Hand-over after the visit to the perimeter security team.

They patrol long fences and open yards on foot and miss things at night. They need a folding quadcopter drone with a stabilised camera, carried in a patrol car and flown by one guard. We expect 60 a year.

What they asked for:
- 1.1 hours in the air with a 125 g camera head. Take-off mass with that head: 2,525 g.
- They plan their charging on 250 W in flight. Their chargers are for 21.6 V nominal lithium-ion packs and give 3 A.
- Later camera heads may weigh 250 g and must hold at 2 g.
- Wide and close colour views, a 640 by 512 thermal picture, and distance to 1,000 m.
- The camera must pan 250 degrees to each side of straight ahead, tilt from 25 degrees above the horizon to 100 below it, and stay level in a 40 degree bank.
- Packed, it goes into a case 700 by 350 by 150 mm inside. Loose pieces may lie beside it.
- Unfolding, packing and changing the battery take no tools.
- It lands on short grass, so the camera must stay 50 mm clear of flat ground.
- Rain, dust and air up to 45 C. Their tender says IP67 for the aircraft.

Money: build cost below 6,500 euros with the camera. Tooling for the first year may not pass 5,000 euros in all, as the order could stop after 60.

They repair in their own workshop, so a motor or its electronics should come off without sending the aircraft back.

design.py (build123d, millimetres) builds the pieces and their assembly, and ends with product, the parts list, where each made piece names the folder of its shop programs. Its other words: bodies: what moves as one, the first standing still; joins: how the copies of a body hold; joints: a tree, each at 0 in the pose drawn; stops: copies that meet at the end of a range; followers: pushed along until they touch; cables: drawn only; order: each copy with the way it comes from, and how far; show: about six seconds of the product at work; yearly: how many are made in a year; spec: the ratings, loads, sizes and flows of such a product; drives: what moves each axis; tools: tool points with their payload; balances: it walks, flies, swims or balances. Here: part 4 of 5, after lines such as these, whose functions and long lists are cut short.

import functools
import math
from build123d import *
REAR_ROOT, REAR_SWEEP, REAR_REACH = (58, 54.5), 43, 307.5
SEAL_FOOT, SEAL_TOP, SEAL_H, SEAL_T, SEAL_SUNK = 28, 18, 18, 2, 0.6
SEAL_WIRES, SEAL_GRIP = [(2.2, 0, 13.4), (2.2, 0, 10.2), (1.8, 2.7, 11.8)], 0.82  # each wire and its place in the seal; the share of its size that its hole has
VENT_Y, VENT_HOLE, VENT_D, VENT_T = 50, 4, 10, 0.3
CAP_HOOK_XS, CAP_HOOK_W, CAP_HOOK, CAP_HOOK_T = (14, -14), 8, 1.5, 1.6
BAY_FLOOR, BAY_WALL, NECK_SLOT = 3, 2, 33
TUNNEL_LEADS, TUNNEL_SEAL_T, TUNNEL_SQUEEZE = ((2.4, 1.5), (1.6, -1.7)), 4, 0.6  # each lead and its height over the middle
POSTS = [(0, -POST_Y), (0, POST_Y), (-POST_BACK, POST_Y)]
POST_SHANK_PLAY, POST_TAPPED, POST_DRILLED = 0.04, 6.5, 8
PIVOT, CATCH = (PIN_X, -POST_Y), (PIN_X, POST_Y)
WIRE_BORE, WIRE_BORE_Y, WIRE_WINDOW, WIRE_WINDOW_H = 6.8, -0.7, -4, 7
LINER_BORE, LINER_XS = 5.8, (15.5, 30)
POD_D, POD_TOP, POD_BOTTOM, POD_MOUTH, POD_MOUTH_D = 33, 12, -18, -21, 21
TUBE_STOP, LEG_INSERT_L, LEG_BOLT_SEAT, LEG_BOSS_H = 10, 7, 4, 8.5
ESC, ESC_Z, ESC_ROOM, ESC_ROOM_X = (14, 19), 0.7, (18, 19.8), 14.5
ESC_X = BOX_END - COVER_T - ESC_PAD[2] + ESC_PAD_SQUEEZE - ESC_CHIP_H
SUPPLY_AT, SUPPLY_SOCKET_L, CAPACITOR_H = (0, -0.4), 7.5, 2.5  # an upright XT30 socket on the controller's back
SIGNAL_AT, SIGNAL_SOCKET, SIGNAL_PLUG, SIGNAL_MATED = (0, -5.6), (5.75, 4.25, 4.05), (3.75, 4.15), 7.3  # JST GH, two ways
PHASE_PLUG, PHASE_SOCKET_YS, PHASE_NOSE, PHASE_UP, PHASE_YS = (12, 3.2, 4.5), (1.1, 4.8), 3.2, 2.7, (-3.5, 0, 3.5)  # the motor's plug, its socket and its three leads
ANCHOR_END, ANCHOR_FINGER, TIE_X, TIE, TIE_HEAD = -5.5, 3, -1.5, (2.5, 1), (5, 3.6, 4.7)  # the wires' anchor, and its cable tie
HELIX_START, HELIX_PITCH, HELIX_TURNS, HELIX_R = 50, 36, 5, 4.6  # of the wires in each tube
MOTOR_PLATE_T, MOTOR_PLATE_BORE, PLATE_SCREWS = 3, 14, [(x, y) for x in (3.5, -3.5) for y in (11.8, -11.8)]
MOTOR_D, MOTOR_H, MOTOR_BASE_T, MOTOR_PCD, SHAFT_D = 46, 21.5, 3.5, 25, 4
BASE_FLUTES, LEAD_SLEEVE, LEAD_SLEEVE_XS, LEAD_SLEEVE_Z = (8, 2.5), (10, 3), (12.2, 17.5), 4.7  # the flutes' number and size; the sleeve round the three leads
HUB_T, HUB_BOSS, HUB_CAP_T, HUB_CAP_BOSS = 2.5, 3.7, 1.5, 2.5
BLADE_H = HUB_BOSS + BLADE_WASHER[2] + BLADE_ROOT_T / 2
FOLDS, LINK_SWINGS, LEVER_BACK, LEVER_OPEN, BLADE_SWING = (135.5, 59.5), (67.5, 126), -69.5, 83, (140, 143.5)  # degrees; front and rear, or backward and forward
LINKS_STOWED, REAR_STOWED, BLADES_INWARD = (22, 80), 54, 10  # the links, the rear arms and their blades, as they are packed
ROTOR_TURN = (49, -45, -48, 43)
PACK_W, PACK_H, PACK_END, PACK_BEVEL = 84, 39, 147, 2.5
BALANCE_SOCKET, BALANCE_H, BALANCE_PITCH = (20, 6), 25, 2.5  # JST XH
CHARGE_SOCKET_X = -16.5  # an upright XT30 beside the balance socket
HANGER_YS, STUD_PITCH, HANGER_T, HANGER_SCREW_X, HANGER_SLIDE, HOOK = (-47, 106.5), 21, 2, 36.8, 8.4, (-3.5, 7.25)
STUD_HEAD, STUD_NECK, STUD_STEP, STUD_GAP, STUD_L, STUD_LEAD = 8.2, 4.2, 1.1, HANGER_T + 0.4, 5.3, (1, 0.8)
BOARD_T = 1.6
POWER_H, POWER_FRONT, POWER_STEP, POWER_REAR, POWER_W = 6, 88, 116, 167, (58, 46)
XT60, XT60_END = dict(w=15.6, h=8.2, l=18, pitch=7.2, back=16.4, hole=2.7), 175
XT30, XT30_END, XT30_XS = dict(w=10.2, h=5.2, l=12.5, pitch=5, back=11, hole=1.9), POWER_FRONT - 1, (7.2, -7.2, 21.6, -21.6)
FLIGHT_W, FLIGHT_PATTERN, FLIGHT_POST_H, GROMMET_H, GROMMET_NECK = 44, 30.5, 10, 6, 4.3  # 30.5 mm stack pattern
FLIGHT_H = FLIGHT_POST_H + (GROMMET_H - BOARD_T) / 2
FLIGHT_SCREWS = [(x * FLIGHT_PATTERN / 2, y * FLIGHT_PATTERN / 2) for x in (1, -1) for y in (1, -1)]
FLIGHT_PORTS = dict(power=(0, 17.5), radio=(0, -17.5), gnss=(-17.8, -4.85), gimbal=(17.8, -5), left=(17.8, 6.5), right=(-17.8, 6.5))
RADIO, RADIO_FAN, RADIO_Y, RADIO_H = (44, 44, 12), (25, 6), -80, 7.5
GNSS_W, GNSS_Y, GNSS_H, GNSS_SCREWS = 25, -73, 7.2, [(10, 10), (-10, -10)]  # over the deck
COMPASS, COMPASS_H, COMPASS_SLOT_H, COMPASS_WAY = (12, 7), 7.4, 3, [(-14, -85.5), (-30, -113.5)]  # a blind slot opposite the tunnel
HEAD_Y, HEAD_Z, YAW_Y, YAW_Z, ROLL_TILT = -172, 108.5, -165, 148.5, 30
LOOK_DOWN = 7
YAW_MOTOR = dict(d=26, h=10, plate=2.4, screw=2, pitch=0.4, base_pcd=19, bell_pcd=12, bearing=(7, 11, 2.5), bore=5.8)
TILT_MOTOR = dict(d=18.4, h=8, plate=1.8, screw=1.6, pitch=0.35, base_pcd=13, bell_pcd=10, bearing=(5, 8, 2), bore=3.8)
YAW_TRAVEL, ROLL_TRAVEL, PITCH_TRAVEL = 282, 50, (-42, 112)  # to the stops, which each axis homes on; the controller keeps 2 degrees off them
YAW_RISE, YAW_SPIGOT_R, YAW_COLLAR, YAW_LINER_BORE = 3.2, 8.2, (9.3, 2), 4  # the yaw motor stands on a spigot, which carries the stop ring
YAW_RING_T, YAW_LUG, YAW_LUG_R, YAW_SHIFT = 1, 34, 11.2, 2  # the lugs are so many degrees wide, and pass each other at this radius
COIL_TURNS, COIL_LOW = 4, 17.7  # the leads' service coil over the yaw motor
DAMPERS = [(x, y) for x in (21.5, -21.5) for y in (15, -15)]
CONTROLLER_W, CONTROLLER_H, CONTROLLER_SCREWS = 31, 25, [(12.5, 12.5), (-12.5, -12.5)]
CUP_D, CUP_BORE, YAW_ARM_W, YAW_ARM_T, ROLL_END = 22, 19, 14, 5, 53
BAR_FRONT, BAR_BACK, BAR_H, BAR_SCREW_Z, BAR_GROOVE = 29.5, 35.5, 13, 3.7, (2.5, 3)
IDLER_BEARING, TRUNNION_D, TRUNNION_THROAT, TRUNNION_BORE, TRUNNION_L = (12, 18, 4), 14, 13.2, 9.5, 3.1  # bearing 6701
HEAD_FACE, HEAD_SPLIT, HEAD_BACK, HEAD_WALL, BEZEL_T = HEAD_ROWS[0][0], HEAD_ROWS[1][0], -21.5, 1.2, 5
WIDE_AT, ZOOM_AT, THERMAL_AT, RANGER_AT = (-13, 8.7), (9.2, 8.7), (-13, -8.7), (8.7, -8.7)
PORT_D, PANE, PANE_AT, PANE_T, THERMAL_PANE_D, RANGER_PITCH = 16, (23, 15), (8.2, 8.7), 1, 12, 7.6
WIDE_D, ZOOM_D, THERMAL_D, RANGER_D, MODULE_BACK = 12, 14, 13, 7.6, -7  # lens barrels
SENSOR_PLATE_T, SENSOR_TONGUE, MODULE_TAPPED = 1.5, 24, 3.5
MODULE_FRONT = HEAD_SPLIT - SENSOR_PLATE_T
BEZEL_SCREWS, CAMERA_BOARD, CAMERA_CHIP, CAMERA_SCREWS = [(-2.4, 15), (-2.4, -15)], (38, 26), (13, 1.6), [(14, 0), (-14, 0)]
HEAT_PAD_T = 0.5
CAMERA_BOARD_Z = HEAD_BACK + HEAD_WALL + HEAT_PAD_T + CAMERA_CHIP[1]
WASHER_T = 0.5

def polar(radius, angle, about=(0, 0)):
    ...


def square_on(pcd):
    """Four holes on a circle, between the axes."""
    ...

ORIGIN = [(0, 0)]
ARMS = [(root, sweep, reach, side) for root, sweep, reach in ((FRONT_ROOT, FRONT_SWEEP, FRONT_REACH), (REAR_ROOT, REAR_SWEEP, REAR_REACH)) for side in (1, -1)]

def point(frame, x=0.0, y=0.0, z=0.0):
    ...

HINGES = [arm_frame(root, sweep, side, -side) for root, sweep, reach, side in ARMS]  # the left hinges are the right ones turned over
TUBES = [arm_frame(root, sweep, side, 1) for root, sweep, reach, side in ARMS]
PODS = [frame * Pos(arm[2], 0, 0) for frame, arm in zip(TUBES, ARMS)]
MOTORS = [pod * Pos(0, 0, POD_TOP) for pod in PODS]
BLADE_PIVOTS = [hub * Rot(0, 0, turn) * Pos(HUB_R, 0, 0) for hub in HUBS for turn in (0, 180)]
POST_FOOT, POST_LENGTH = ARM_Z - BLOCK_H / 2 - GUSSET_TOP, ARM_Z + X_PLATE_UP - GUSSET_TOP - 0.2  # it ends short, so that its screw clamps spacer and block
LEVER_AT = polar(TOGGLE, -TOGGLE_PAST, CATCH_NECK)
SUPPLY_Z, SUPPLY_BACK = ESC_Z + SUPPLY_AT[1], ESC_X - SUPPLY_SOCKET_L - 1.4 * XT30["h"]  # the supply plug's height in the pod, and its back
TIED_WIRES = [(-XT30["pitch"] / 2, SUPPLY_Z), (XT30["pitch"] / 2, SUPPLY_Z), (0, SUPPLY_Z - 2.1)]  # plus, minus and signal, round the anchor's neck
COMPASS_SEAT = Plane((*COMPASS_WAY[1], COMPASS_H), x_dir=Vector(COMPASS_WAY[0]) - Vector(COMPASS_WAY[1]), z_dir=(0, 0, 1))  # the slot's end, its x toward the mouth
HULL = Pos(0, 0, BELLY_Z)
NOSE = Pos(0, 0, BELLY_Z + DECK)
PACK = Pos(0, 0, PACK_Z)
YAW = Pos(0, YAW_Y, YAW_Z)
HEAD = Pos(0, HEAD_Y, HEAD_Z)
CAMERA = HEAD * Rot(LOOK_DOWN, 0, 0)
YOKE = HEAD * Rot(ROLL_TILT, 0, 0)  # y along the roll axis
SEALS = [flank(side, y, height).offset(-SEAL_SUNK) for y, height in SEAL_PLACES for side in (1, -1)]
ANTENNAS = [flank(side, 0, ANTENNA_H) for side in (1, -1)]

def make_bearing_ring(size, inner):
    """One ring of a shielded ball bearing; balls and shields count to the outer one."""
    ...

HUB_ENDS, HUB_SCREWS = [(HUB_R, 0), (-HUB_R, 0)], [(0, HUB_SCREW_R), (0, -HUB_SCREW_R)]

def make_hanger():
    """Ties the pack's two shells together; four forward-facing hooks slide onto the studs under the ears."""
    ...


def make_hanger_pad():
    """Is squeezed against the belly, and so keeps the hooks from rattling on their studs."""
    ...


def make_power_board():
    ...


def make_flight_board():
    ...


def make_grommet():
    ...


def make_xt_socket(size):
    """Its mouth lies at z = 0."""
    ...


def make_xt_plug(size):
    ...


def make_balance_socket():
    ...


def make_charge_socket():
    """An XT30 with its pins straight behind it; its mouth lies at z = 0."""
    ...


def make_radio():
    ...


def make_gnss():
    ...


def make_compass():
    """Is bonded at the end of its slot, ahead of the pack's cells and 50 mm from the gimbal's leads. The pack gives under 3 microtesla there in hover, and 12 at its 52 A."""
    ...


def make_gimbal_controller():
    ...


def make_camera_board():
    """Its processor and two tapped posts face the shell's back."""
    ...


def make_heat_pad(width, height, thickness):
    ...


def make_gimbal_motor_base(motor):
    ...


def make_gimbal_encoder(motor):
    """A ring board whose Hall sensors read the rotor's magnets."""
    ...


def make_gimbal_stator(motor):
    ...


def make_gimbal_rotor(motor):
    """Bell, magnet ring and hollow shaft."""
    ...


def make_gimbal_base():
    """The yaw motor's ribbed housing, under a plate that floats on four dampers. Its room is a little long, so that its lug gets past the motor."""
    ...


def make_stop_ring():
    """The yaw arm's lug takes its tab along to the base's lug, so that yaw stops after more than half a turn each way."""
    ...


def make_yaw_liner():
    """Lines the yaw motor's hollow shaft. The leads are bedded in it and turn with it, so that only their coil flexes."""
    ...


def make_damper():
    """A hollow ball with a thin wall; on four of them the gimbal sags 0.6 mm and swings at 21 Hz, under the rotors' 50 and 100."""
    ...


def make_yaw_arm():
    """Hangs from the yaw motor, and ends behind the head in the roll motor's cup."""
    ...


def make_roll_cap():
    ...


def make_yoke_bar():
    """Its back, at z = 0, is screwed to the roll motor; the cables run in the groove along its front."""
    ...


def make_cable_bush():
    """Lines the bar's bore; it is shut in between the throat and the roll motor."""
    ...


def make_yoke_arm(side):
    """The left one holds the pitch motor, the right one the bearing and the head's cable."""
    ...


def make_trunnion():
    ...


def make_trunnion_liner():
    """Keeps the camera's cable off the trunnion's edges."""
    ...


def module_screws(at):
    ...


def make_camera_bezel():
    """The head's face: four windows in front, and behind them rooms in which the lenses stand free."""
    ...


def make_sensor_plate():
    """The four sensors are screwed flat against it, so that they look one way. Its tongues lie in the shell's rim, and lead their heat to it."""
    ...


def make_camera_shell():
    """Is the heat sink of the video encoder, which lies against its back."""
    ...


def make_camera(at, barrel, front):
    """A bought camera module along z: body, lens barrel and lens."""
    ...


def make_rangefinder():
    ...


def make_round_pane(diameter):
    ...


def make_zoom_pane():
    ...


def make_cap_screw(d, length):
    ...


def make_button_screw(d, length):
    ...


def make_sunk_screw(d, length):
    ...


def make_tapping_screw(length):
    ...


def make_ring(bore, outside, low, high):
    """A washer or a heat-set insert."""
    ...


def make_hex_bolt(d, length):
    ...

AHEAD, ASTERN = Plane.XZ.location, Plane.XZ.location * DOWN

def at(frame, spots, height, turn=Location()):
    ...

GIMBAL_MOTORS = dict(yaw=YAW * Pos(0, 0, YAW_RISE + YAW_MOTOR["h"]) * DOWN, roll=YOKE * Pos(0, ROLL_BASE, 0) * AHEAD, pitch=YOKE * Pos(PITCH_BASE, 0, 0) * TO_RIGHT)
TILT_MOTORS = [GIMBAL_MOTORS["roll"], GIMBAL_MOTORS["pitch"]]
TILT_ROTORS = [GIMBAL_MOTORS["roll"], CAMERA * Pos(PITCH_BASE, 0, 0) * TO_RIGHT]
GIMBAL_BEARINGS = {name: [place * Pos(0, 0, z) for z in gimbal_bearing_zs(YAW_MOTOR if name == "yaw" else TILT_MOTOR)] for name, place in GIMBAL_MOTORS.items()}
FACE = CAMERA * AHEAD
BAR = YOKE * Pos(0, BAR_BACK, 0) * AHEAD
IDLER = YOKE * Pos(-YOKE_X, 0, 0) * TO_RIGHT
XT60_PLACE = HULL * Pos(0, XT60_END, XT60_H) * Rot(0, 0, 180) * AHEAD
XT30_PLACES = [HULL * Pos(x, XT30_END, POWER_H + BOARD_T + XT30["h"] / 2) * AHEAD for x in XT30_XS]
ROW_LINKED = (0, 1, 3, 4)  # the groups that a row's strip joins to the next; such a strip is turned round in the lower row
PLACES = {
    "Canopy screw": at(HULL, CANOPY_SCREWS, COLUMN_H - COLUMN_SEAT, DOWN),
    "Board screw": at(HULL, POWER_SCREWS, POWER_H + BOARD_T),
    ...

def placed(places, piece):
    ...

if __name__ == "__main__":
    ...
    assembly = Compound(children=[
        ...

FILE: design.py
        PACK * Pos(0, PACK_END, BALANCE_H) * ASTERN * make_balance_socket(),  # Balance socket-1
        PACK * Pos(CHARGE_SOCKET_X, PACK_END - 7 + SUPPLY_SOCKET_L, BALANCE_H) * ASTERN * Rot(0, 0, 90) * make_charge_socket(),  # Charge socket-1
        *placed([PACK * Pos(0, y, PACK_H) for y in HANGER_YS], make_hanger()),  # Hanger
        *placed([PACK * Pos(0, y, PACK_H + HANGER_T) for y in HANGER_YS], make_hanger_pad()),  # Hanger pad
        XT60_PLACE * make_xt_plug(XT60),  # Battery plug-1
        # Avionics
        HULL * Pos(0, 0, POWER_H) * make_power_board(),  # Power board-1
        XT60_PLACE * make_xt_socket(XT60),  # Battery socket-1
        *placed(XT30_PLACES, make_xt_socket(XT30)),  # Arm socket
        *placed(XT30_PLACES, make_xt_plug(XT30)),  # Arm plug

        HULL * Pos(0, 0, FLIGHT_H) * make_flight_board(),  # Flight board-1
        *placed(at(HULL, FLIGHT_SCREWS, FLIGHT_POST_H), make_grommet()),  # Board grommet
        HULL * Pos(0, RADIO_Y, RADIO_H) * make_radio(),  # Radio-1
        NOSE * Pos(0, GNSS_Y, GNSS_H) * make_gnss(),  # Satellite receiver-1
        NOSE * COMPASS_SEAT.location * Pos(COMPASS[0] / 2, 0, 0) * make_compass(),  # Compass-1
        # Gimbal
        *placed(at(NOSE * Pos(0, YAW_Y, 0), DAMPERS, BAY_FLOOR), make_damper()),  # Damper
        YAW * make_gimbal_base(),  # Gimbal base-1
        YAW * Pos(0, 0, CONTROLLER_H) * make_gimbal_controller(),  # Gimbal controller-1
        GIMBAL_MOTORS["yaw"] * make_gimbal_motor_base(YAW_MOTOR),  # Yaw motor base-1
        GIMBAL_MOTORS["yaw"] * make_gimbal_stator(YAW_MOTOR),  # Yaw motor stator-1
        GIMBAL_MOTORS["yaw"] * make_gimbal_encoder(YAW_MOTOR),  # Yaw motor encoder-1
        GIMBAL_MOTORS["yaw"] * make_gimbal_rotor(YAW_MOTOR),  # Yaw motor rotor-1
        *placed(GIMBAL_BEARINGS["yaw"], make_bearing_ring(YAW_MOTOR["bearing"], False)),  # Yaw bearing outer ring
        *placed(GIMBAL_BEARINGS["yaw"], make_bearing_ring(YAW_MOTOR["bearing"], True)),  # Yaw bearing inner ring
        *placed(TILT_MOTORS, make_gimbal_motor_base(TILT_MOTOR)),  # Tilt motor base
        *placed(TILT_MOTORS, make_gimbal_stator(TILT_MOTOR)),  # Tilt motor stator
        *placed(TILT_MOTORS, make_gimbal_encoder(TILT_MOTOR)),  # Tilt motor encoder
        *placed(TILT_ROTORS, make_gimbal_rotor(TILT_MOTOR)),  # Tilt motor rotor
        *placed(GIMBAL_BEARINGS["roll"] + GIMBAL_BEARINGS["pitch"], make_bearing_ring(TILT_MOTOR["bearing"], False)),  # Tilt bearing outer ring
        *placed(GIMBAL_BEARINGS["roll"] + GIMBAL_BEARINGS["pitch"], make_bearing_ring(TILT_MOTOR["bearing"], True)),  # Tilt bearing inner ring
        YAW * Pos(0, 0, YAW_RISE) * make_yaw_liner(),  # Yaw liner-1
        YAW * make_stop_ring(),  # Stop ring-1
        HEAD * make_yaw_arm(),  # Yaw arm-1
        YOKE * Pos(0, ROLL_END, 0) * ASTERN * make_roll_cap(),  # Roll cap-1
        BAR * make_yoke_bar(),  # Yoke bar-1
        BAR * make_cable_bush(),  # Cable bush-1
        YOKE * make_yoke_arm(1),  # Left yoke arm-1
        YOKE * make_yoke_arm(-1),  # Right yoke arm-1
        IDLER * make_bearing_ring(IDLER_BEARING, False),  # Idler bearing outer ring-1
        IDLER * make_bearing_ring(IDLER_BEARING, True),  # Idler bearing inner ring-1
        IDLER * Pos(0, 0, -TRUNNION_L) * make_trunnion(),  # Trunnion-1
        IDLER * Pos(0, 0, -TRUNNION_L) * make_trunnion_liner(),  # Trunnion liner-1
        CAMERA * make_camera_shell(),  # Camera shell-1
        CAMERA * make_camera_bezel(),  # Camera bezel-1
        FACE * Pos(0, 0, CAMERA_BOARD_Z) * make_camera_board(),  # Camera board-1
        FACE * Pos(0, 0, HEAD_BACK + HEAD_WALL) * make_heat_pad(CAMERA_CHIP[0], CAMERA_CHIP[0], HEAT_PAD_T),  # Encoder pad-1
        FACE * Pos(0, 0, MODULE_FRONT) * make_sensor_plate(),  # Sensor plate-1
        FACE * make_camera(WIDE_AT, WIDE_D, HEAD_FACE - 2.3),  # Wide camera-1
        FACE * make_camera(ZOOM_AT, ZOOM_D, HEAD_FACE - 2.3),  # Zoom camera-1
        FACE * make_camera(THERMAL_AT, THERMAL_D, HEAD_FACE - 3.8),  # Thermal camera-1
        FACE * make_rangefinder(),  # Rangefinder-1
        *placed(at(FACE, [WIDE_AT, RANGER_AT], HEAD_FACE - PANE_T), make_round_pane(PORT_D)),  # Round window
        FACE * Pos(*PANE_AT, HEAD_FACE - PANE_T) * make_zoom_pane(),  # Zoom window-1
        FACE * Pos(*THERMAL_AT, HEAD_FACE - 2.5) * make_round_pane(THERMAL_PANE_D),  # Thermal window-1
        # Fasteners
        *placed(PLACES["Canopy screw"], make_cap_screw(2.5, 8)),  # Canopy screw
        *placed(PLACES["Board screw"], make_cap_screw(2.5, 6)),  # Board screw
        *placed(PLACES["Gusset screw"], make_cap_screw(2.5, 6)),  # Gusset screw
        *placed(PLACES["Stud screw"], make_cap_screw(2.5, 8)),  # Stud screw
        *placed(PLACES["Ear screw"], make_cap_screw(2.5, 4)),  # Ear screw
        *placed(PLACES["Latch screw"], make_button_screw(2.5, 4)),  # Latch screw
        *placed(PLACES["Post screw"], make_cap_screw(2.5, 8)),  # Post screw
        *placed(PLACES["Post washer"], make_ring(2.7, 6, 0, WASHER_T)),  # Post washer
        *placed(PLACES["Flight board screw"], make_button_screw(3, 10)),  # Flight board screw
        *placed(PLACES["Module screw"], make_tapping_screw(6.5)),  # Module screw
        *placed(PLACES["Nose screw"], make_cap_screw(3, 10)),  # Nose screw
        *placed(PLACES["Cover screw"], make_cap_screw(2, 6)),  # Cover screw
        *placed(PLACES["Encoder screw"], make_cap_screw(2, 4)),  # Encoder screw
        *placed(PLACES["Sensor screw"], make_cap_screw(1.6, 4)),  # Sensor screw
        *placed(PLACES["Bezel screw"], make_cap_screw(2, 35)),  # Bezel screw
        *placed(PLACES["Cap screw"], make_tapping_screw(9.5)),  # Cap screw
        *placed(PLACES["Motor screw"], make_button_screw(3, 6)),  # Motor screw
        *placed(PLACES["Plate screw"], make_cap_screw(2.5, 8)),  # Plate screw
        *placed(PLACES["Mount screw"], make_sunk_screw(2, 5)),  # Mount screw
        *placed(PLACES["Leg bolt"], make_hex_bolt(5, 10)),  # Leg bolt
        *placed(PLACES["Hub screw"], make_button_screw(3, 6)),  # Hub screw
        *placed(PLACES["Blade screw"], make_button_screw(3, 12)),  # Blade screw
        *placed(PLACES["Hanger screw"], make_sunk_screw(2.5, 6)),  # Hanger screw
        *placed(PLACES["Yaw motor screw"], make_cap_screw(2, 4)),  # Yaw motor screw
        *placed(PLACES["Tilt motor screw"], make_cap_screw(1.6, 3)),  # Tilt motor screw
        *placed(PLACES["Yoke screw"], make_cap_screw(2, 6)),  # Yoke screw
        *placed(PLACES["Insert M2.5"], make_ring(2.5, 3.5, -4, 0)),  # Insert M2.5
        *placed(PLACES["Insert M5"], make_ring(5, 6, -LEG_INSERT_L, 0)),  # Insert M5
        *placed(PLACES["Insert M3"], make_ring(3, 4, -4, 0)),  # Insert M3
        *placed(PLACES["Insert M2"], make_ring(2, 3, -3, 0)),  # Insert M2
    ])


# ---------------------------------------------------------------- The product
def copies(name, *numbers):
    return [f"{name}-{k}" for k in numbers]


def share(name, each, index=0):
    """The copies that belong to one of several like groups."""
    return copies(name, *range(each * index + 1, each * (index + 1) + 1))


def xyz(vector):
    return [round(v, 4) + 0 for v in Vector(vector)]


def heading(frame, x=0, y=0, z=1):
    return xyz(point(frame, x, y, z) - frame.position)


def made(folder, material, finish, **more):
    return dict(folder=folder, material=material, finish=finish, **more)


def bought(name, material, finish, grams, **more):
    return dict(bought=name, material=material, finish=finish, grams=grams, **more)


def tapped(spots, d, pitch, start, end):
    return [{"male": False, "d": d, "pitch": pitch, "from": [x, y, start], "to": [x, y, end]} for x, y in spots]


def gimbal_motor_pieces(prefix, name, motor, grams):
    base, stator, rotor = grams
    return {f"{prefix} motor base": bought(name, "aluminium", "black anodised", base, threads=tapped(square_on(motor["base_pcd"]), motor["screw"], motor["pitch"], 0, motor["plate"])),
            f"{prefix} motor stator": bought(name, "copper on silicon steel", "copper", stator),
            f"{prefix} motor encoder": bought(name, "FR4", "green plastic", 0.3),
            f"{prefix} motor rotor": bought(name, "aluminium and steel", "black anodised", rotor, threads=tapped(square_on(motor["bell_pcd"]), motor["screw"], motor["pitch"], motor["h"], motor["h"] - motor["plate"])),
            f"{prefix} bearing outer ring": bought(name, "stainless steel", "stainless steel", 0.2),
            f"{prefix} bearing inner ring": bought(name, "stainless steel", "stainless steel", 0.1)}


TAN, BLACK, CARBON, BRIGHT = "#8b8470 paint", "#161616 plastic", "#141414 plastic", "aluminium"
MOTOR = "brushless outrunner motor 4006, 380 KV, 6S, 18 A, shaft 4"
PIECES = {
    "Tub": made("tub", "PA12", TAN), "Canopy": made("canopy", "PA12", TAN), "Nose carrier": made("nose_carrier", "PA12", TAN),
    "Hatch": made("hatch", "PA12", TAN), "Nose cap": made("nose_cap", "PA12", TAN),
    "Canopy gasket": made("canopy_gasket", "foam", "black foam"), "Hatch gasket": made("hatch_gasket", "foam", "black foam"),
    "Wire seal": made("wire_seal", "rubber EPDM", "black rubber"), "Socket seal": made("socket_seal", "rubber EPDM", "black rubber"),
    "Column seal": {"bought": "ORING 3x1.5", "material": "silicone", "finish": "black rubber"}, "Tunnel seal": made("tunnel_seal", "rubber EPDM", "black rubber"),
    "Chimney seal": made("chimney_seal", "foam", "black foam"), "Pack latch": made("pack_latch", "stainless spring steel 301", "stainless steel", flexible=True),
    "Deck socket": bought("blind-mating panel socket, 14 ways, 3 A", "PA6", BLACK, 0.7), "Deck plug": bought("blind-mating panel plug, 14 ways, 3 A", "PA6", BLACK, 0.9),
    "Vent": bought("self-adhesive vent, 10 mm, IP67: breathing membrane on a polyester carrier", "PET", "white plastic", 0.03),
    "X plate": made("x_plate", "aluminium 7075-T6", TAN), "Front gusset": made("front_gusset", "phenolic laminate", CARBON),
    "Deck bond": bought("elastic polyurethane adhesive, 45 Shore A, laid 0.5 thick on primer", "polyurethane rubber", "black rubber", 3),
    "Rear gusset": made("rear_gusset", "phenolic laminate", CARBON), "Keeper": made("keeper", "phenolic laminate", CARBON), "Hanger": made("hanger", "phenolic laminate", CARBON),
    "Battery stud": made("battery_stud", "stainless steel 303", "stainless steel"),
    "Hinge block": made("hinge_block", "aluminium 7075-T6", BRIGHT), "Hinge sleeve": made("hinge_sleeve", "aluminium 7075-T6", BRIGHT),
    "Hinge bush": made("hinge_bush", "phosphor bronze", "bronze"), "Latch link": made("latch_link", "stainless spring steel 301", "stainless steel"),
    "Wire guide": made("wire_guide", "PA12", BLACK), "Wire shoe": made("wire_shoe", "PA12", BLACK), "Wire liner": made("wire_liner", "PA12", BLACK),
    "Cable bush": made("cable_bush", "acetal (POM)", "black plastic"),
    "Latch lever": made("latch_lever", "aluminium 7075-T6", BRIGHT), "Spacer": made("spacer", "aluminium 6061-T6", BRIGHT),
    "Post": made("post", "aluminium 7075-T6", BRIGHT, threads=tapped(ORIGIN, 2.5, 0.45, 0, POST_TAPPED) + tapped(ORIGIN, 2.5, 0.45, POST_LENGTH, POST_LENGTH - POST_TAPPED)),
    "Pivot pin": bought("hardened dowel pin 3 m6 x 16, dimpled ends, stainless C1, ISO 8734", "hardened stainless steel 420", "stainless steel", 0.88),
    "Catch pin": made("catch_pin", "stainless steel 420", "stainless steel"), "Lever pin": bought("hardened dowel pin 2.5 m6 x 8, stainless C1, ISO 8734", "hardened stainless steel 420", "stainless steel", 0.3),
    "Front tube": bought("carbon fibre tube 16 x 14 x 268, cross-drilled", "carbon fibre", CARBON, 19.5),
    "Rear tube": bought("carbon fibre tube 16 x 14 x 295.5, cross-drilled", "carbon fibre", CARBON, 21.5),
    "Leg tube": bought("carbon fibre tube 16 x 14 x 124", "carbon fibre", CARBON, 9),
    "Motor mount": made("motor_mount", "PA12", BLACK), "Mount cover": made("mount_cover", "aluminium 5052-H32", "black anodised"), "Leg collar": made("leg_collar", "PA12", BLACK),
    "Motor plate": made("motor_plate", "aluminium 7075-T6", "black anodised", threads=tapped(PLATE_SCREWS, 2.5, 0.45, 0, MOTOR_PLATE_T)),
    "Foot": made("foot", "PA12", "#454545 plastic"), "Rear stub": made("rear_stub", "PA12", BLACK),
    "Plate sleeve": made("plate_sleeve", "aluminium 7075-T6", BRIGHT),
    "Speed controller": bought("brushless speed controller 35 A 6S, DShot, coated, with XT30, JST GH and keyed motor sockets", "FR4", "black plastic", 6),
    "Supply plug": bought("XT30U plug, female, 30 A peak", "PA6", "#d9a520 plastic", 0.9), "Signal plug": bought("JST GH plug, 2 ways, latching", "PA6", "white plastic", 0.1),
    "Motor plug": bought("keyed three-pole motor plug, 2 mm contacts, 25 A", "PA6", BLACK, 0.7),
    "Wire anchor": made("wire_anchor", "PA12", BLACK), "Cable tie": bought("UV-stabilised nylon tie, 2.5 wide, 80 N, closed round three wires", "PA6", BLACK, 0.1),
    "Controller pad": bought("self-adhesive soft thermal gap pad 12 x 8 x 1.5, 3 W/m K", "silicone", "grey rubber", 0.35),
    "Encoder pad": bought("self-adhesive thermal pad 13 x 13 x 0.5, 3 W/m K", "silicone", "grey rubber", 0.2),
    "Motor base": bought(MOTOR, "aluminium", BRIGHT, 8, threads=tapped(square_on(MOTOR_PCD), 3, 0.5, 0, MOTOR_BASE_T)),
    "Motor stator": bought(MOTOR, "silicon steel", "blackened steel", 20), "Motor windings": bought(MOTOR, "copper", "#6b1f18 paint", 19), "Motor lead sleeve": bought(MOTOR, "PVC", BLACK, 0.1),
    "Motor bearing outer ring": bought(MOTOR, "stainless steel", "stainless steel", 0.7), "Motor bearing inner ring": bought(MOTOR, "stainless steel", "stainless steel", 0.3),
    "Motor shaft": bought(MOTOR, "stainless steel", "stainless steel", 2.5), "Motor flux ring": bought(MOTOR, "steel", "black paint", 9.5), "Motor magnets": bought(MOTOR, "neodymium", "nickel", 7),
    "Motor bell": bought(MOTOR, "aluminium", BRIGHT, 5, threads=tapped(HUB_SCREWS, 3, 0.5, MOTOR_H, MOTOR_H - 4)),
    "Hub": made("hub", "aluminium 7075-T6", "black anodised"), "Hub cap": made("hub_cap", "aluminium 7075-T6", "black anodised"),
    "Blade bush": made("blade_bush", "stainless steel 303", "stainless steel"),
    "Blade washer": bought("ptfe washer M4, 4.3 x 9 x 0.8", "ptfe", "black plastic", 0.085),
    "Wave washer": bought("wave spring washer 4.3 x 9 x 0.2, for 4 mm shaft, 30 N", "stainless spring steel 301", "stainless steel", 0.08, flexible=True),
    "Clockwise blade": bought("carbon folding propeller blade 17 x 5.8, clockwise", "carbon fibre", "#242321 plastic", 11),
    "Anticlockwise blade": bought("carbon folding propeller blade 17 x 5.8, anticlockwise", "carbon fibre", "#242321 plastic", 11),
    "Cell": bought("lithium-ion cell 18650, 3.6 V 3.5 Ah, 13 A peak, flat top, nickel-plated steel can", "steel", "#b85aa4 plastic", 48),
    "Cell holder": made("cell_holder", "PA12", BLACK), "Left pack shell": made("left_pack_shell", "PA12", BLACK), "Right pack shell": made("right_pack_shell", "PA12", BLACK),
    "Pack cap": made("pack_cap", "PA12", BLACK), "Pack pad": made("pack_pad", "foam", "black foam"), "Strip barrier": made("strip_barrier", "card", "card"),
    "Cell insulator": bought("self-adhesive fish-paper ring for 18650 cells, 0.2 thick", "card", "card", 0.04),
    "Pack fuse": bought("fuse 70 A 32 V, breaks 2 kA, with weld tab and crimp barrel", "copper", "black plastic", 2.5),
    "Bridge strip": made("bridge_strip", "copper", "nickel"), "Row strip": made("row_strip", "copper", "nickel"), "Terminal strip": made("terminal_strip", "copper", "nickel"),
    "Protection board": bought("6S lithium battery protection board (BMS) with balancer, thermistor, fused taps, and a fused charge switch with terminals of its own, 3 A, coated", "FR4", "green plastic", 10),
    "Board tape": bought("double-sided acrylic foam tape 100 x 14 x 0.5", "foam", "black foam", 0.5),
    "Hanger pad": made("hanger_pad", "foam", "black foam"),
    "Balance socket": bought("JST XH socket, 7 ways", "PA6", "white plastic", 0.8),
    "Charge socket": bought("XT30 upright socket, female, 30 A peak", "PA6", "#d9a520 plastic", 1),
    "Battery plug": bought("XT60 plug, female, 60 A peak", "PA6", "#d9a520 plastic", 4), "Battery socket": bought("XT60PW board socket, male, 60 A peak", "PA6", "#d9a520 plastic", 4),
    "Arm socket": bought("XT30PW board socket, female, 30 A peak", "PA6", "#d9a520 plastic", 1.2), "Arm plug": bought("XT30U plug, male, 30 A peak", "PA6", "#d9a520 plastic", 0.9),
    "Power board": made("power_board", "FR4", "green plastic"), "Flight board": made("flight_board", "FR4", "green plastic"),
    "Board grommet": bought("silicone damping grommet M3 x 6", "silicone", "blue rubber", 0.15),
    "Radio": bought("dual-band video, telemetry and control radio with heat sink and blower, 12 V 5 W", "aluminium", "black anodised", 39),
    "Antenna": bought("adhesive dual-band antenna 36 x 7", "ABS", BLACK, 2),
    "Satellite receiver": bought("GNSS receiver with patch antenna and a port for the compass, 5 V 0.3 W", "FR4", "#c9b79a plastic", 8),
    "Compass": bought("three-axis magnetometer board 12 x 7, I2C, 5 V", "FR4", "green plastic", 0.3),
    "Damper": bought("hollow silicone gimbal damper ball 9 x 4, 30 Shore A, 0.7 N/mm", "silicone", "black rubber", 0.2),
    "Gimbal base": made("gimbal_base", "PA12", BLACK), "Yaw arm": made("yaw_arm", "PA12", BLACK), "Roll cap": made("roll_cap", "PA12", BLACK),
    "Stop ring": made("stop_ring", "PA12", BLACK), "Yaw liner": made("yaw_liner", "PA12", BLACK),
    "Yoke bar": made("yoke_bar", "aluminium 6061-T6", "black anodised"), "Left yoke arm": made("left_yoke_arm", "PA12", BLACK), "Right yoke arm": made("right_yoke_arm", "PA12", BLACK),
    "Trunnion": made("trunnion", "aluminium 6061-T6", BRIGHT), "Trunnion liner": made("trunnion_liner", "PA12", BLACK),
    "Camera shell": made("camera_shell", "aluminium 6061-T6", "black anodised"), "Camera bezel": made("camera_bezel", "PA12", BLACK),
    "Sensor plate": made("sensor_plate", "aluminium 6061-T6", "black anodised"),
    **gimbal_motor_pieces("Yaw", "hollow-shaft brushless gimbal motor 2203 with Hall encoder, 12 V 1 A", YAW_MOTOR, (3.5, 6, 6)),
    **gimbal_motor_pieces("Tilt", "hollow-shaft brushless gimbal motor 1503 with Hall encoder, 12 V 0.8 A", TILT_MOTOR, (1.3, 2.6, 2.8)),
    "Idler bearing outer ring": bought("ball bearing 6701-ZZ, 12 x 18 x 4", "stainless steel", "stainless steel", 2),
    "Idler bearing inner ring": bought("ball bearing 6701-ZZ, 12 x 18 x 4", "stainless steel", "stainless steel", 1),
    "Gimbal controller": bought("three-axis brushless gimbal controller board, 12 V 3 A, coated", "FR4", "green plastic", 4),
    "Camera board": bought("video encoder board with inertial sensor, 12 V 2 W", "FR4", "green plastic", 4, threads=tapped(CAMERA_SCREWS, 2, 0.4, -CAMERA_CHIP[1] - HEAT_PAD_T, 1)),
    **{piece: bought(name, "aluminium", "black anodised", grams, threads=tapped(module_screws(spot), 1.6, 0.35, MODULE_FRONT, MODULE_FRONT - MODULE_TAPPED)) for piece, name, grams, spot in (
        ("Wide camera", "5 MP wide-angle camera module", 5, WIDE_AT), ("Zoom camera", "5 MP telephoto camera module", 8, ZOOM_AT),
        ("Thermal camera", "thermal camera module 640 x 512", 11, THERMAL_AT), ("Rangefinder", "laser rangefinder module 1200 m, class 1", 8, RANGER_AT))},
    "Round window": bought("coated glass window 16 x 1", "glass", "clear", 0.5), "Zoom window": bought("coated glass window 23 x 15 x 1", "glass", "clear", 0.9),
    "Thermal window": bought("germanium window 12 x 1", "germanium", "chrome", 0.6),
    **{name: {"bought": size, "finish": "stainless steel"} for name, size in {
        "Canopy screw": "ISO4762 M2.5x8", "Board screw": "ISO4762 M2.5x6", "Gusset screw": "ISO4762 M2.5x6", "Stud screw": "ISO4762 M2.5x8", "Ear screw": "ISO4762 M2.5x4",
        "Post screw": "ISO4762 M2.5x8", "Post washer": "ISO7089 M2.5", "Flight board screw": "ISO7380 M3x10", "Module screw": "TAPPING 2.2x6.5", "Nose screw": "ISO4762 M3x10",
        "Cover screw": "ISO4762 M2x6", "Cap screw": "TAPPING 2.2x9.5", "Motor screw": "ISO7380 M3x6", "Plate screw": "ISO4762 M2.5x8", "Leg bolt": "ISO4017 M5x10",
        "Hub screw": "ISO7380 M3x6", "Blade screw": "ISO7380 M3x12", "Latch screw": "ISO7380 M2.5x4", "Sensor screw": "ISO4762 M1.6x4", "Mount pin": "ISO2338 2x10", "Sleeve pin": "ISO2338 2x6",
        "Hanger screw": "ISO10642 M2.5x6", "Yaw motor screw": "ISO4762 M2x4", "Tilt motor screw": "ISO4762 M1.6x3"}.items()},
    **{name: {"bought": size, "material": "stainless steel", "finish": "blackened steel"} for name, size in {
        "Yoke screw": "ISO4762 M2x6", "Encoder screw": "ISO4762 M2x4", "Bezel screw": "ISO4762 M2x35", "Mount screw": "ISO10642 M2x5"}.items()},
    "Insert M5": {"bought": "INSERT M5x7"}, "Insert M2.5": {"bought": "INSERT M2.5x4"}, "Insert M3": {"bought": "INSERT M3x4"}, "Insert M2": {"bought": "INSERT M2x3"},
}
PIECES["Battery stud"]["threads"] = tapped(ORIGIN, 2.5, 0.45, 0, -STUD_L)
PIECES["Hub"]["threads"] = tapped(HUB_ENDS, 3, 0.5, HUB_BOSS, 0)

CORNERS = ("front left", "front right", "rear left", "rear right")
BLADES = copies("Clockwise blade", 1, 2) + share("Anticlockwise blade", 4) + copies("Clockwise blade", 3, 4)
ARM_TUBES, LEG_ENDS = share("Front tube", 2) + share("Rear tube", 2), share("Leg collar", 2) + share("Rear stub", 2)


def motor_half(k, turning):
    if turning:
        return [f"{name}-{k + 1}" for name in ("Motor shaft", "Motor bell", "Motor flux ring", "Motor magnets")] + share("Motor bearing inner ring", 2, k)
    return [f"{name}-{k + 1}" for name in ("Motor base", "Motor stator", "Motor windings", "Motor lead sleeve")] + share("Motor bearing outer ring", 2, k)


def gimbal_half(prefix, k, turning):
    if turning:
        return [f"{prefix} motor rotor-{k + 1}"] + share(f"{prefix} bearing inner ring", 2, k)
    return [f"{prefix} motor {name}-{k + 1}" for name in ("base", "stator", "encoder")] + share(f"{prefix} bearing outer ring", 2, k)


MODULES = ["Wide camera-1", "Zoom camera-1", "Thermal camera-1", "Rangefinder-1"]
WINDOWS = share("Round window", 2) + ["Zoom window-1", "Thermal window-1"]
BODIES = {
    "frame": ["Tub-1"],
    "gimbal yaw": gimbal_half("Yaw", 0, True) + gimbal_half("Tilt", 0, False) + ["Yaw arm-1", "Yaw liner-1", "Roll cap-1"] + share("Yaw motor screw", 4) + share("Tilt motor screw", 4),
    "gimbal roll": gimbal_half("Tilt", 0, True) + gimbal_half("Tilt", 1, False) + ["Yoke bar-1", "Cable bush-1", "Left yoke arm-1", "Right yoke arm-1", "Idler bearing outer ring-1"]
    + share("Tilt motor screw", 4, 1) + share("Tilt motor screw", 4, 2) + share("Yoke screw", 4),
    "camera head": gimbal_half("Tilt", 1, True) + ["Camera shell-1", "Camera bezel-1", "Camera board-1", "Encoder pad-1", "Sensor plate-1", "Trunnion-1", "Trunnion liner-1", "Idler bearing inner ring-1"] + MODULES + WINDOWS
    + share("Tilt motor screw", 4, 3) + share("Encoder screw", 2) + share("Sensor screw", 8) + share("Bezel screw", 2) + copies("Insert M2", 4, 5),
    "stop ring": ["Stop ring-1"],
}
JOINTS = [
    {"name": "yaw", "type": "hinge", "on": "frame", "moves": "gimbal yaw", "at": xyz(YAW.position), "axis": [0, 0, 1], "range": [-YAW_TRAVEL, YAW_TRAVEL]},
    {"name": "stop ring", "type": "hinge", "on": "gimbal yaw", "moves": "stop ring", "at": xyz(YAW.position), "axis": [0, 0, 1], "range": [-YAW_TRAVEL / 2, YAW_TRAVEL / 2]},
    {"name": "roll", "type": "hinge", "on": "gimbal yaw", "moves": "gimbal roll", "at": xyz(point(YOKE, y=BAR_BACK)), "axis": heading(YOKE, 0, 1, 0), "range": [-ROLL_TRAVEL, ROLL_TRAVEL]},
    {"name": "pitch", "type": "hinge", "on": "gimbal roll", "moves": "camera head", "at": xyz(HEAD.position), "axis": [1, 0, 0], "range": [end - LOOK_DOWN for end in PITCH_TRAVEL]},
]
DRIVES = [
    {"joint": "yaw", "by": ["Yaw motor stator-1", "Yaw motor rotor-1"], "rated": 0.03, "peak": 0.06, "speed": 100},
    {"joint": "roll", "by": ["Tilt motor stator-1", "Tilt motor rotor-1"], "rated": 0.012, "peak": 0.025, "speed": 100},
    {"joint": "pitch", "by": ["Tilt motor stator-2", "Tilt motor rotor-2"], "rated": 0.012, "peak": 0.025, "speed": 100},
]
# Yaw ends where the stop ring, held back by the base's lug, meets the yaw arm's
STOPS = [{"joint": joint["name"], "at": end, "between": pair} for joint, pair in zip(JOINTS[1:], (
    ["Stop ring-1", "Yaw arm-1"], ["Yoke bar-1", "Yaw arm-1"], ["Camera shell-1", "Left yoke arm-1"])) for end in joint["range"]]
FOLLOWERS = [{"joint": "stop ring", "between": ["Stop ring-1", "Gimbal base-1"], "pushed": True}]
# Every screw that goes into metal is set with medium threadlocker, which has no join of its own
JOINS = [
    *[[insert, host, "press"] for inserts, host in (
        (share("Insert M2.5", 14) + copies("Insert M2.5", 39, 40) + share("Insert M3", 4), "Tub-1"), (copies("Insert M2.5", *range(15, 23)) + share("Insert M3", 4, 1), "Canopy-1"),
        (copies("Insert M2.5", *range(23, 39, 2)), "Left pack shell-1"), (copies("Insert M2.5", *range(24, 39, 2)), "Right pack shell-1"),
        (share("Insert M2", 3), "Hatch-1"), (copies("Insert M2", 4, 5), "Camera bezel-1")) for insert in inserts],
    *[[seal, "Tub-1", "glue"] for seal in share("Wire seal", 4) + share("Vent", 2) + ["Socket seal-1", "Chimney seal-1"]], ["Tunnel seal-1", "Nose carrier-1", "press"],
    *[["Deck bond-1", part, "glue"] for part in ("Canopy-1", "X plate-1")], ["Deck socket-1", "Canopy-1", "glue"], ["Deck plug-1", "Nose carrier-1", "glue"], ["Compass-1", "Nose carrier-1", "glue"],
    *[[antenna, "Canopy-1", "glue"] for antenna in share("Antenna", 2)],
    *[[socket, "Power board-1", "solder"] for socket in ["Battery socket-1"] + share("Arm socket", 4)], ["Battery plug-1", "Battery socket-1", "press"],
    *[[f"Arm plug-{k}", f"Arm socket-{k}", "press"] for k in range(1, 5)],
    *[[strip, cell, "weld"] for k, strip in [(2, "Bridge strip-1"), *zip(ROW_LINKED, share("Row strip", 4))] for cell in share("Cell", 4, k) + share("Cell", 4, k + 1)],
    *[[strip, cell, "weld"] for k, strip in zip((0, 5), share("Terminal strip", 2)) for cell in share("Cell", 4, k)],
    *[[cell, holder, "glue"] for cell in share("Cell", 24) for holder in share("Cell holder", 2)],  # bedded in silicone, so that the strips carry no weight
    *[[ring, cell, "glue"] for ring, cell in zip(share("Cell insulator", 24), share("Cell", 24))],
    ["Left pack shell-1", "Cell holder-1", "glue"], ["Right pack shell-1", "Cell holder-2", "glue"], ["Balance socket-1", "Pack cap-1", "glue"], ["Charge socket-1", "Pack cap-1", "glue"],
    ["Pack fuse-1", "Terminal strip-1", "weld"], *[["Board tape-1", part, "glue"] for part in ("Right pack shell-1", "Protection board-1")],
    *[[f"Hanger pad-{k}", f"Hanger-{k}", "glue"] for k in (1, 2)],
    *[[part, f"Strip barrier-{k + 1}", "glue"] for k in (0, 1) for part in share("Pack pad", 2, k) + [f"Row strip-{2 - k}"]],
    *[[damper, host, "snap"] for damper in share("Damper", 4) for host in ("Nose carrier-1", "Gimbal base-1")],
    *[[part, "Camera bezel-1", "glue"] for part in WINDOWS], ["Encoder pad-1", "Camera board-1", "glue"], ["Yaw liner-1", "Yaw motor rotor-1", "glue"],
    ["Roll cap-1", "Yaw arm-1", "snap"], ["Trunnion-1", "Camera shell-1", "glue"],
    ["Trunnion liner-1", "Trunnion-1", "glue"], ["Idler bearing inner ring-1", "Trunnion-1", "press"], ["Idler bearing outer ring-1", "Right yoke arm-1", "glue"],
]


def blades_folded(k):
    """Both blades of a rotor turned toward the fuselage."""
    along = heading(TUBES[k], 1, 0, 0)
    turn = (math.degrees(math.atan2(-along[1], -along[0])) - ROTOR_TURN[k] - (k > 1) * ARMS[k][3] * BLADES_INWARD + 180) % 360 - 180
    return {f"{CORNERS[k]} blade 1": round(turn), f"{CORNERS[k]} blade 2": round(turn - math.copysign(180, turn))}


def unlatched(k):
    return {f"{CORNERS[k]} link": LINKS_STOWED[k // 2], f"{CORNERS[k]} lever": LEVER_OPEN}

for k, (corner, hinge) in enumerate(zip(CORNERS, HINGES)):
    n, up = k + 1, heading(hinge)
    arm, link, lever, rotor = (f"{corner} {part}" for part in ("arm", "link", "lever", "rotor"))
    BODIES[arm] = [f"{name}-{n}" for name in ("Hinge sleeve", "Pivot pin", "Catch pin", "Wire liner", "Sleeve pin", "Mount pin", "Motor mount", "Motor plate", "Mount cover", "Mount screw",
                                              "Speed controller", "Controller pad", "Supply plug", "Signal plug", "Motor plug", "Wire anchor", "Cable tie", "Insert M5", "Leg bolt")] \
        + [ARM_TUBES[k], LEG_ENDS[k], f"Insert M2-{k + 6}"] \
        + motor_half(k, False) + share("Motor screw", 4, k) + share("Plate sleeve", 4, k) + share("Plate screw", 4, k) + ([f"Leg tube-{n}", f"Foot-{n}"] if k < 2 else [])
    BODIES[link], BODIES[lever] = [f"Latch link-{n}"], [f"Latch lever-{n}", f"Lever pin-{n}"]
    BODIES[rotor] = motor_half(k, True) + [f"Hub-{n}", f"Hub cap-{n}"] + share("Hub screw", 2, k) + share("Blade screw", 2, k) + share("Blade bush", 2, k) + share("Blade washer", 4, k) \
        + share("Wave washer", 2, k)
    first = {**blades_folded(k), **unlatched(k)}
    if k < 2:  # the rear arm folds first, and the front one outside it
        first.update({**blades_folded(k + 2), **unlatched(k + 2), f"{CORNERS[k + 2]} fold": REAR_STOWED})
    JOINTS += [
        {"name": link, "type": "hinge", "on": "frame", "moves": link, "at": xyz(point(hinge, *POSTS[2])), "axis": up, "range": [0, LINK_SWINGS[k // 2]], "holds_by": [f"Latch lever-{n}", f"Catch pin-{n}"]},
        {"name": lever, "type": "hinge", "on": link, "moves": lever, "at": xyz(point(hinge, *LEVER_AT)), "axis": up, "range": [LEVER_BACK, LEVER_OPEN], "after": {link: LINKS_STOWED[0]},
         "holds_by": [f"Latch lever-{n}", f"Catch pin-{n}"]},
        {"name": f"{corner} fold", "type": "hinge", "on": "frame", "moves": arm, "at": xyz(point(hinge, *PIVOT)), "axis": heading(hinge, 0, 0, -1), "range": [0, FOLDS[k // 2]], "after": first,
         "holds_by": [f"Catch pin-{n}", f"Latch lever-{n}"]},
        {"name": rotor, "type": "hinge", "on": arm, "moves": rotor, "at": xyz(MOTORS[k].position), "axis": [0, 0, 1]},
    ]
    DRIVES.append({"joint": rotor, "by": [f"Motor stator-{n}", f"Motor magnets-{n}"], "rated": 0.3, "peak": 0.45, "speed": 31200})
    STOPS += [{"joint": f"{corner} fold", "at": 0, "between": [f"Hinge sleeve-{n}", f"Hinge block-{n}"]}, {"joint": link, "at": 0, "between": [f"Latch lever-{n}", f"Hinge sleeve-{n}"]},
              {"joint": lever, "at": LEVER_OPEN, "between": [f"Latch lever-{n}", f"Latch link-{n}"]}]
    for j in (0, 1):
        blade = f"{corner} blade {j + 1}"
        BODIES[blade] = [BLADES[2 * k + j]]
        JOINTS.append({"name": blade, "type": "hinge", "on": rotor, "moves": blade, "at": xyz(point(BLADE_PIVOTS[2 * k + j], z=BLADE_H)), "axis": [0, 0, 1],
                       "range": [-BLADE_SWING[k in (0, 3)], BLADE_SWING[k in (1, 2)]], "holds_by": [f"Blade washer-{4 * k + 2 * j + 2}", BLADES[2 * k + j]]})
    JOINS += [[part, f"Hinge block-{n}", "glue"] for part in share("Hinge bush", 2, k) + [f"Wire guide-{n}", f"Wire shoe-{n}"]]
    JOINS += [[f"{name}-{n}", f"Hinge sleeve-{n}", "glue"] for name in ("Pivot pin", "Catch pin", "Sleeve pin", "Wire liner")]  # in retaining compound, but the catch pin in threadlocker
    JOINS += [[f"{name}-{n}", f"Speed controller-{n}", "press"] for name in ("Supply plug", "Signal plug", "Motor plug")]
    JOINS += [[sleeve, f"Motor mount-{n}", "glue"] for sleeve in share("Plate sleeve", 4, k)]
    JOINS += [[f"Lever pin-{n}", f"Latch lever-{n}", "glue"], [f"Mount pin-{n}", f"Motor mount-{n}", "glue"],
              [ARM_TUBES[k], f"Hinge sleeve-{n}", "glue"], [ARM_TUBES[k], f"Motor mount-{n}", "glue"],
              [f"Controller pad-{n}", f"Speed controller-{n}", "glue"], [f"Cable tie-{n}", f"Wire anchor-{n}", "tie"], [f"Insert M2-{k + 6}", f"Motor mount-{n}", "press"],
              [f"Insert M5-{n}", f"Motor mount-{n}", "press"], [f"Leg bolt-{n}", LEG_ENDS[k], "glue"]]
    if k < 2:
        JOINS += [[f"Leg tube-{n}", f"Leg collar-{n}", "glue"], [f"Leg tube-{n}", f"Foot-{n}", "glue"]]

# ---------------------------------------------------------------- Order of assembly
UP, UNDER, LEFT, RIGHT, AFT = [0, 0, 1], [0, 0, -1], [1, 0, 0], [-1, 0, 0], [0, 1, 0]


def put(names, way=None, travel=30):
    names = [names] if isinstance(names, str) else names
    return {"put": names, "from": way, "travel": travel} if way else {"put": names}


def drive(name, numbers, travel=30):
    """Screws, washers or inserts that go in along one direction."""
    numbers = list(numbers)
    return put(copies(name, *numbers), heading(PLACES[name][numbers[0] - 1]), travel)


def group(name, *steps):
    return {"group": name, "steps": list(steps)}


def span(first, last):
    return range(first, last + 1)


def arm_steps(k):
    n, hinge = k + 1, HINGES[k]
    up, under, out, back = heading(hinge), heading(hinge, 0, 0, -1), heading(hinge, 1, 0, 0), heading(hinge, -1, 0, 0)
    return [
        group(f"latch {n}", put(f"Latch link-{n}"), put(f"Latch lever-{n}", out), put(f"Lever pin-{n}", up)),
        group(f"mount {n}", put(f"Motor mount-{n}"), drive("Insert M5", [n]), drive("Insert M2", [k + 6])),
        group(f"arm {n}", put(f"Hinge block-{n}"), put(f"Wire guide-{n}", back, 40), put(f"Wire shoe-{n}", out), put(f"Hinge bush-{2 * k + 1}", up), put(f"Hinge bush-{2 * k + 2}", under),
              put(f"Hinge sleeve-{n}", out), put(f"Pivot pin-{n}", up), put(f"Catch pin-{n}", UP), {"put": [f"@latch {n}"], "path": [heading(hinge, 1.8, 0, 0), heading(hinge, 0, 30, 0)]},
              put(share("Post", 3, k), UNDER, 40), put(f"Wire liner-{n}", out, 40), put(ARM_TUBES[k], out, 40), put(f"Sleeve pin-{n}", heading(hinge, 0, -1, 0)),
              put(f"@mount {n}", out, 50), put(f"Mount pin-{n}", UNDER)),
        put(f"@arm {n}", UP, 200),
        drive("Post washer", span(3 * k + 1, 3 * k + 3)), drive("Post screw", span(3 * k + 1, 3 * k + 3)),
        # What follows comes off again with the arm in place. The wires are drawn in from the pod by their bare ends, which get their plugs in the fuselage;
        # their helix lets the controller come 30 mm out of the pod. The motor's plug comes down with the motor, and is pushed home before the cover goes on
        group(f"controller {n}", put(f"Speed controller-{n}"), put(f"Controller pad-{n}", out), put([f"Supply plug-{n}", f"Signal plug-{n}"], back), put(f"Wire anchor-{n}", UP),
              {"put": [f"Cable tie-{n}"], "in_place": "tied"}),
        put(f"@controller {n}", out, 35),
        group(f"motor {n}", put(f"Motor plate-{n}"), put(motor_half(k, False) + motor_half(k, True), UP), drive("Motor screw", span(4 * k + 1, 4 * k + 4))),
        put([f"@motor {n}", f"Motor plug-{n}"], UP), put(share("Plate sleeve", 4, k), UNDER, 40), drive("Plate screw", span(4 * k + 1, 4 * k + 4), 45),
        put(f"Mount cover-{n}", out), drive("Mount screw", [n]),
        group(f"leg {n}", put(LEG_ENDS[k]), put(f"Leg bolt-{n}", UNDER, 60), *[put(f"{name}-{n}", UNDER) for name in ("Leg tube", "Foot") if k < 2]),
        put(f"@leg {n}", UNDER),
    ]


def propeller_steps(k):
    n = k + 1
    return [put(f"Hub-{n}", UP), drive("Hub screw", (2 * k + 1, 2 * k + 2)), put(share("Blade bush", 2, k), UP), put(copies("Blade washer", 4 * k + 1, 4 * k + 3), UP), put(BLADES[2 * k:2 * k + 2], UP),
            put(copies("Blade washer", 4 * k + 2, 4 * k + 4), UP), put(share("Wave washer", 2, k), UP), put(f"Hub cap-{n}", UP), drive("Blade screw", (2 * k + 1, 2 * k + 2))]


ALONG_ROLL, DOWN_ROLL = heading(YOKE, 0, 1, 0), heading(YOKE, 0, -1, 0)
ORDER = [
    put("Tub-1"), drive("Insert M2.5", span(1, 14), 40), drive("Insert M3", span(1, 4), 40), drive("Insert M2.5", (39, 40)), drive("Ear screw", (1, 2), 40),
    *[put(f"Wire seal-{k + 1}", xyz(seat.z_dir)) for k, seat in enumerate(SEALS)], {"put": ["Socket seal-1"], "path": [[0, -12, 0], [0, 0, 40]]},
    put(["Vent-1", "Chimney seal-1"], UP, 40), put("Vent-2", UNDER),
    group("power", put("Power board-1"), put(["Battery socket-1"] + share("Arm socket", 4), UP)), {"put": ["@power"], "path": [[0, -10.5, 0], [0, 0, 50]]}, drive("Board screw", span(1, 4), 40),
    group("flight", put("Flight board-1"), put(share("Board grommet", 4), UP, 15)), put("@flight", UP, 40), drive("Flight board screw", span(1, 4), 40),
    put("Radio-1", UP, 40), drive("Module screw", span(1, 4), 40),
    put(share("Front gusset", 2) + share("Rear gusset", 2) + share("Keeper", 2), UP, 40), drive("Gusset screw", span(1, 8), 40),
    put(share("Battery stud", 8), UNDER), drive("Stud screw", span(1, 8), 40), put("Pack latch-1", UNDER), drive("Latch screw", (1, 2)),
    *[step for k in range(4) for step in arm_steps(k)],
    {"put": share("Arm plug", 4), "path": [[0, -6, 0], [0, 0, 60]]},
    put(["Canopy gasket-1"] + share("Column seal", 8), UP),
    group("canopy", put("Canopy-1"), put("Deck socket-1", UNDER), drive("Insert M2.5", span(15, 22)), drive("Insert M3", span(5, 8)), *[put(f"Antenna-{k + 1}", xyz(seat.z_dir)) for k, seat in enumerate(ANTENNAS)]),
    put("@canopy", UP, 50), drive("Canopy screw", span(1, 8), 50),
    put(share("Spacer", 12), UP), {"put": ["Deck bond-1"], "in_place": "poured"}, put("X plate-1", UP), drive("Post washer", span(13, 24)), drive("Post screw", span(13, 24)),
    group("hatch", put("Hatch-1"), drive("Insert M2", span(1, 3))),
    group("nose", put("Nose carrier-1"), put("Deck plug-1", UP), {"put": ["Tunnel seal-1"], "path": [[0, -TUNNEL_SEAL_T - 0.5, 0], [0, 0, 30]]},
          {"put": ["Compass-1"], "path": [xyz(COMPASS_SEAT.x_dir * 34), [0, 0, 30]]}, put("Satellite receiver-1", UP), drive("Module screw", (5, 6)), put("Hatch gasket-1", UP), put("@hatch", UP), drive("Cover screw", span(1, 3)),
          put(share("Damper", 4), UP), put("Hatch gasket-2", UNDER)),
    group("face", put("Camera bezel-1"), drive("Insert M2", (4, 5)), put(WINDOWS, heading(FACE))),
    group("sensors", put("Sensor plate-1"), put(MODULES, heading(FACE, z=-1), 40), drive("Sensor screw", span(1, 8))),
    group("encoder", put("Camera board-1"), put("Encoder pad-1", heading(FACE, z=-1))),
    group("head", put("Camera shell-1"), put(gimbal_half("Tilt", 1, False) + gimbal_half("Tilt", 1, True), LEFT), drive("Tilt motor screw", span(13, 16), 70),
          put("Trunnion-1", RIGHT), put("Trunnion liner-1", RIGHT), put(["Idler bearing outer ring-1", "Idler bearing inner ring-1"], RIGHT), put("@encoder", heading(FACE), 40), drive("Encoder screw", (1, 2)),
          put("@sensors", heading(FACE), 40), put("@face", heading(FACE), 40), drive("Bezel screw", (1, 2), 50), put("Left yoke arm-1", LEFT), drive("Tilt motor screw", span(9, 12))),
    group("bar", put("Yoke bar-1"), put("Cable bush-1", ALONG_ROLL)),
    group("gimbal", put("Yaw arm-1"), put("Stop ring-1", UP), put(gimbal_half("Yaw", 0, False) + gimbal_half("Yaw", 0, True), UP), drive("Yaw motor screw", span(1, 4), 40),
          put(gimbal_half("Tilt", 0, False) + gimbal_half("Tilt", 0, True), DOWN_ROLL, 50), drive("Tilt motor screw", span(1, 4)), put("Roll cap-1", ALONG_ROLL),
          put("@bar", DOWN_ROLL, 50), drive("Tilt motor screw", span(5, 8), 50),
          put("@head", DOWN_ROLL, 60), drive("Yoke screw", (1, 2)), put("Right yoke arm-1", RIGHT), drive("Yoke screw", (3, 4)),
          {"put": ["Gimbal base-1"], "path": [[0, -YAW_SHIFT, 0], [0, 0, 30]]}, drive("Yaw motor screw", span(5, 8)), put("Yaw liner-1", UP), put("Gimbal controller-1", UP), drive("Module screw", (7, 8))),
    put("@nose", UP, 40), drive("Nose screw", span(1, 4)),
    group("right shell", put("Right pack shell-1"), put("Board tape-1", LEFT), put("Protection board-1", LEFT)),
    group("cells", put("Cell holder-2"), put(share("Cell", 24), LEFT, 80), put("Pack cap-1", AFT), put("Cell holder-1", LEFT), drive("Cap screw", (3, 4)), drive("Cap screw", (5, 6)),
          put(["Balance socket-1", "Charge socket-1"], AFT), *[put([ring for k in groups for ring in share("Cell insulator", 4, k)], way) for groups, way in (((0, 2, 4), LEFT), ((1, 3, 5), RIGHT))],
          put(copies("Row strip", 2, 3) + share("Terminal strip", 2), LEFT), put(copies("Row strip", 1, 4) + ["Bridge strip-1"], RIGHT),
          put("Strip barrier-1", LEFT), put("Strip barrier-2", RIGHT), put("Pack fuse-1", LEFT), put(share("Pack pad", 2), LEFT), put(share("Pack pad", 2, 1), RIGHT),
          put("Left pack shell-1", LEFT), put("@right shell", RIGHT),
          drive("Insert M2.5", span(23, 38)), put(share("Hanger", 2), UP), drive("Hanger screw", span(1, 8)), put(share("Hanger pad", 2), UP)),
    {"put": ["@cells"], "path": [[0, HANGER_SLIDE, 0], [0, 0, -140]]},
    {"put": ["@gimbal"], "path": [[0, 0, 3], [0, -7.5, 0], [0, 0, 4], [0, -90, 0]]}, {"put": ["Nose cap-1"], "path": [[0, -CAP_HOOK, 0], [0, 0, 30]]}, drive("Cap screw", (1, 2), 90),
    put("Battery plug-1", AFT),
    *[step for k in range(4) for step in propeller_steps(k)],
]


# ---------------------------------------------------------------- Wiring
def cable(d, finish, *stretches):
    """A cable through stretches (body, frame, corners); each corner is rounded to a little over three diameters, or to its own fourth number."""
    corners = [(body, point(frame, *c[:3]), c[3] if len(c) > 3 else 3.2 * d) for body, frame, spots in stretches for c in spots]
    ways = [(b[1] - a[1]).normalized() for a, b in zip(corners, corners[1:])]
    through = [(corners[0][0], corners[0][1], ways[0])]
    for (body, spot, radius), before, after in zip(corners[1:], ways, ways[1:]):
        lead = radius * math.tan(math.radians(before.get_angle(after)) / 2)
        through += [(body, spot - before * lead, before), (body, spot + after * lead, after)] if lead > 0.3 else [(body, spot, after)]
    through.append((corners[-1][0], corners[-1][1], ways[-1]))
    return {"d": d, "finish": finish, "through": [[body, xyz(spot), xyz(way)] for body, spot, way in through]}


RED, DARK, WHITE = "red rubber", "black rubber", "grey rubber"
PORT_H = 3.4  # JST GH sockets
PORT_TOP = FLIGHT_H + BOARD_T + PORT_H


def helix(phase):
    """Corners a quarter of a turn apart, each rounded so far that the wire winds evenly."""
    reach, rise = 1.4 * HELIX_R, HELIX_PITCH / 4
    chord = math.hypot(reach, reach, rise)
    radius = 0.49 * chord / math.tan(math.acos((rise / chord) ** 2) / 2)
    return [(HELIX_START + rise * n, *polar(reach if n % (4 * HELIX_TURNS) else HELIX_R, phase + 90 * n), radius) for n in range(4 * HELIX_TURNS + 1)]


def arm_wires(k):
    """Plus, minus and the signal pair, in polyurethane. In the tube they are heat-set to a springy helix with 50 mm of slack, which pays out 17 mm as the arm folds,
    and draws it back; beyond it they are tied to their anchor. Then the motor's three leads."""
    side, front, arm = ARMS[k][3], k < 2, f"{CORNERS[k]} arm"
    plug_y, plug_h = XT30_END - 1.4 * XT30["h"], POWER_H + BOARD_T + XT30["h"] / 2
    port_x, port_y = FLIGHT_PORTS["left" if side > 0 else "right"]
    wires = []
    for (d, along, up), finish, lift, tied, phase in zip(SEAL_WIRES, (RED, DARK, DARK), (1, -1, 0), TIED_WIRES, (120, 0, 240)):
        (_, y, h), x, z = point(SEALS[k].location, along, up, SEAL_T / 2), XT30_XS[k] - lift * XT30["pitch"] / 2, 1.1 * lift
        if lift and front:
            inside = [(x, plug_y, plug_h), (x, VENT_Y, plug_h), (x + 0.8 * side, FLIGHT_W / 2, plug_h), (x + 0.8 * side, -FLIGHT_W / 2, plug_h), (x + 0.8 * side, y, h)]
        elif lift:
            inside = [(x, plug_y, plug_h), (x, 73, plug_h), (x - side * 7, y, h)]
        else:
            pin_y = port_y + (-1.2 if front else 1.2)
            inside = [(port_x, pin_y, PORT_TOP), (port_x, pin_y, PORT_TOP + 8), (side * 20, y, h)]
        outside = [(side * 36, y, h), (side * 77, y, h, 20)] if front else [(side * 36, y, h)]
        across = WIRE_BORE_Y + (-0.4 if lift else 1.3)
        entry = -9 if front else (y - REAR_ROOT[1] + across * math.cos(math.radians(REAR_SWEEP))) / math.sin(math.radians(REAR_SWEEP))
        signal = [(x, 0, z) for x, z in ((1, tied[1]), (SUPPLY_BACK + 2, ESC_Z + SIGNAL_AT[1]), (ESC_X - SIGNAL_MATED, ESC_Z + SIGNAL_AT[1]))]
        wires.append(cable(d, finish, ("frame", HULL, inside + outside), ("frame", TUBES[k], [(entry, -side * across, z)]), (arm, TUBES[k], [(LINER_XS[1] + 2, -side * across, z)] + helix(phase)),
                           (arm, PODS[k], [(ANCHOR_END - 6, *tied)] + ([(SUPPLY_BACK, *tied)] if lift else signal))))
    x, plug, over = ESC_X + PHASE_UP, ESC_Z + PHASE_SOCKET_YS[1] + PHASE_PLUG[2], POD_TOP + LEAD_SLEEVE_Z
    return wires + [cable(1.8, DARK, (arm, PODS[k], [(11.4, y * 0.6, over), (x, y, over), (x, y, plug)])) for y in PHASE_YS]


def service_coil(d, spot, outward):
    """Winds from the gimbal controller down to its place in the yaw shaft; it opens and closes by a fifth as the gimbal pans."""
    bend, steps, top = 3.2 * d, 4 * COIL_TURNS, CONTROLLER_H - d / 2
    turn = math.degrees(math.atan2(spot[1], spot[0])) + (0 if outward else 180)
    centre = polar(bend * math.sqrt(2), turn, spot)
    marks = [(polar(math.hypot(*centre) + bend, turn + 90 * k), top + (COIL_LOW - top) * k / steps, turn + 90 * k) for k in range(steps + 1)]
    marks += [(polar(bend, turn + angle, centre), COIL_LOW, turn + angle) for angle in (67.5, 135)]
    return [["frame", xyz(point(YAW, *plan, z)), xyz((*polar(1, angle + 90), 0))] for plan, z, angle in marks] + [["frame", xyz(point(YAW, *spot, COIL_LOW - bend)), UNDER]]
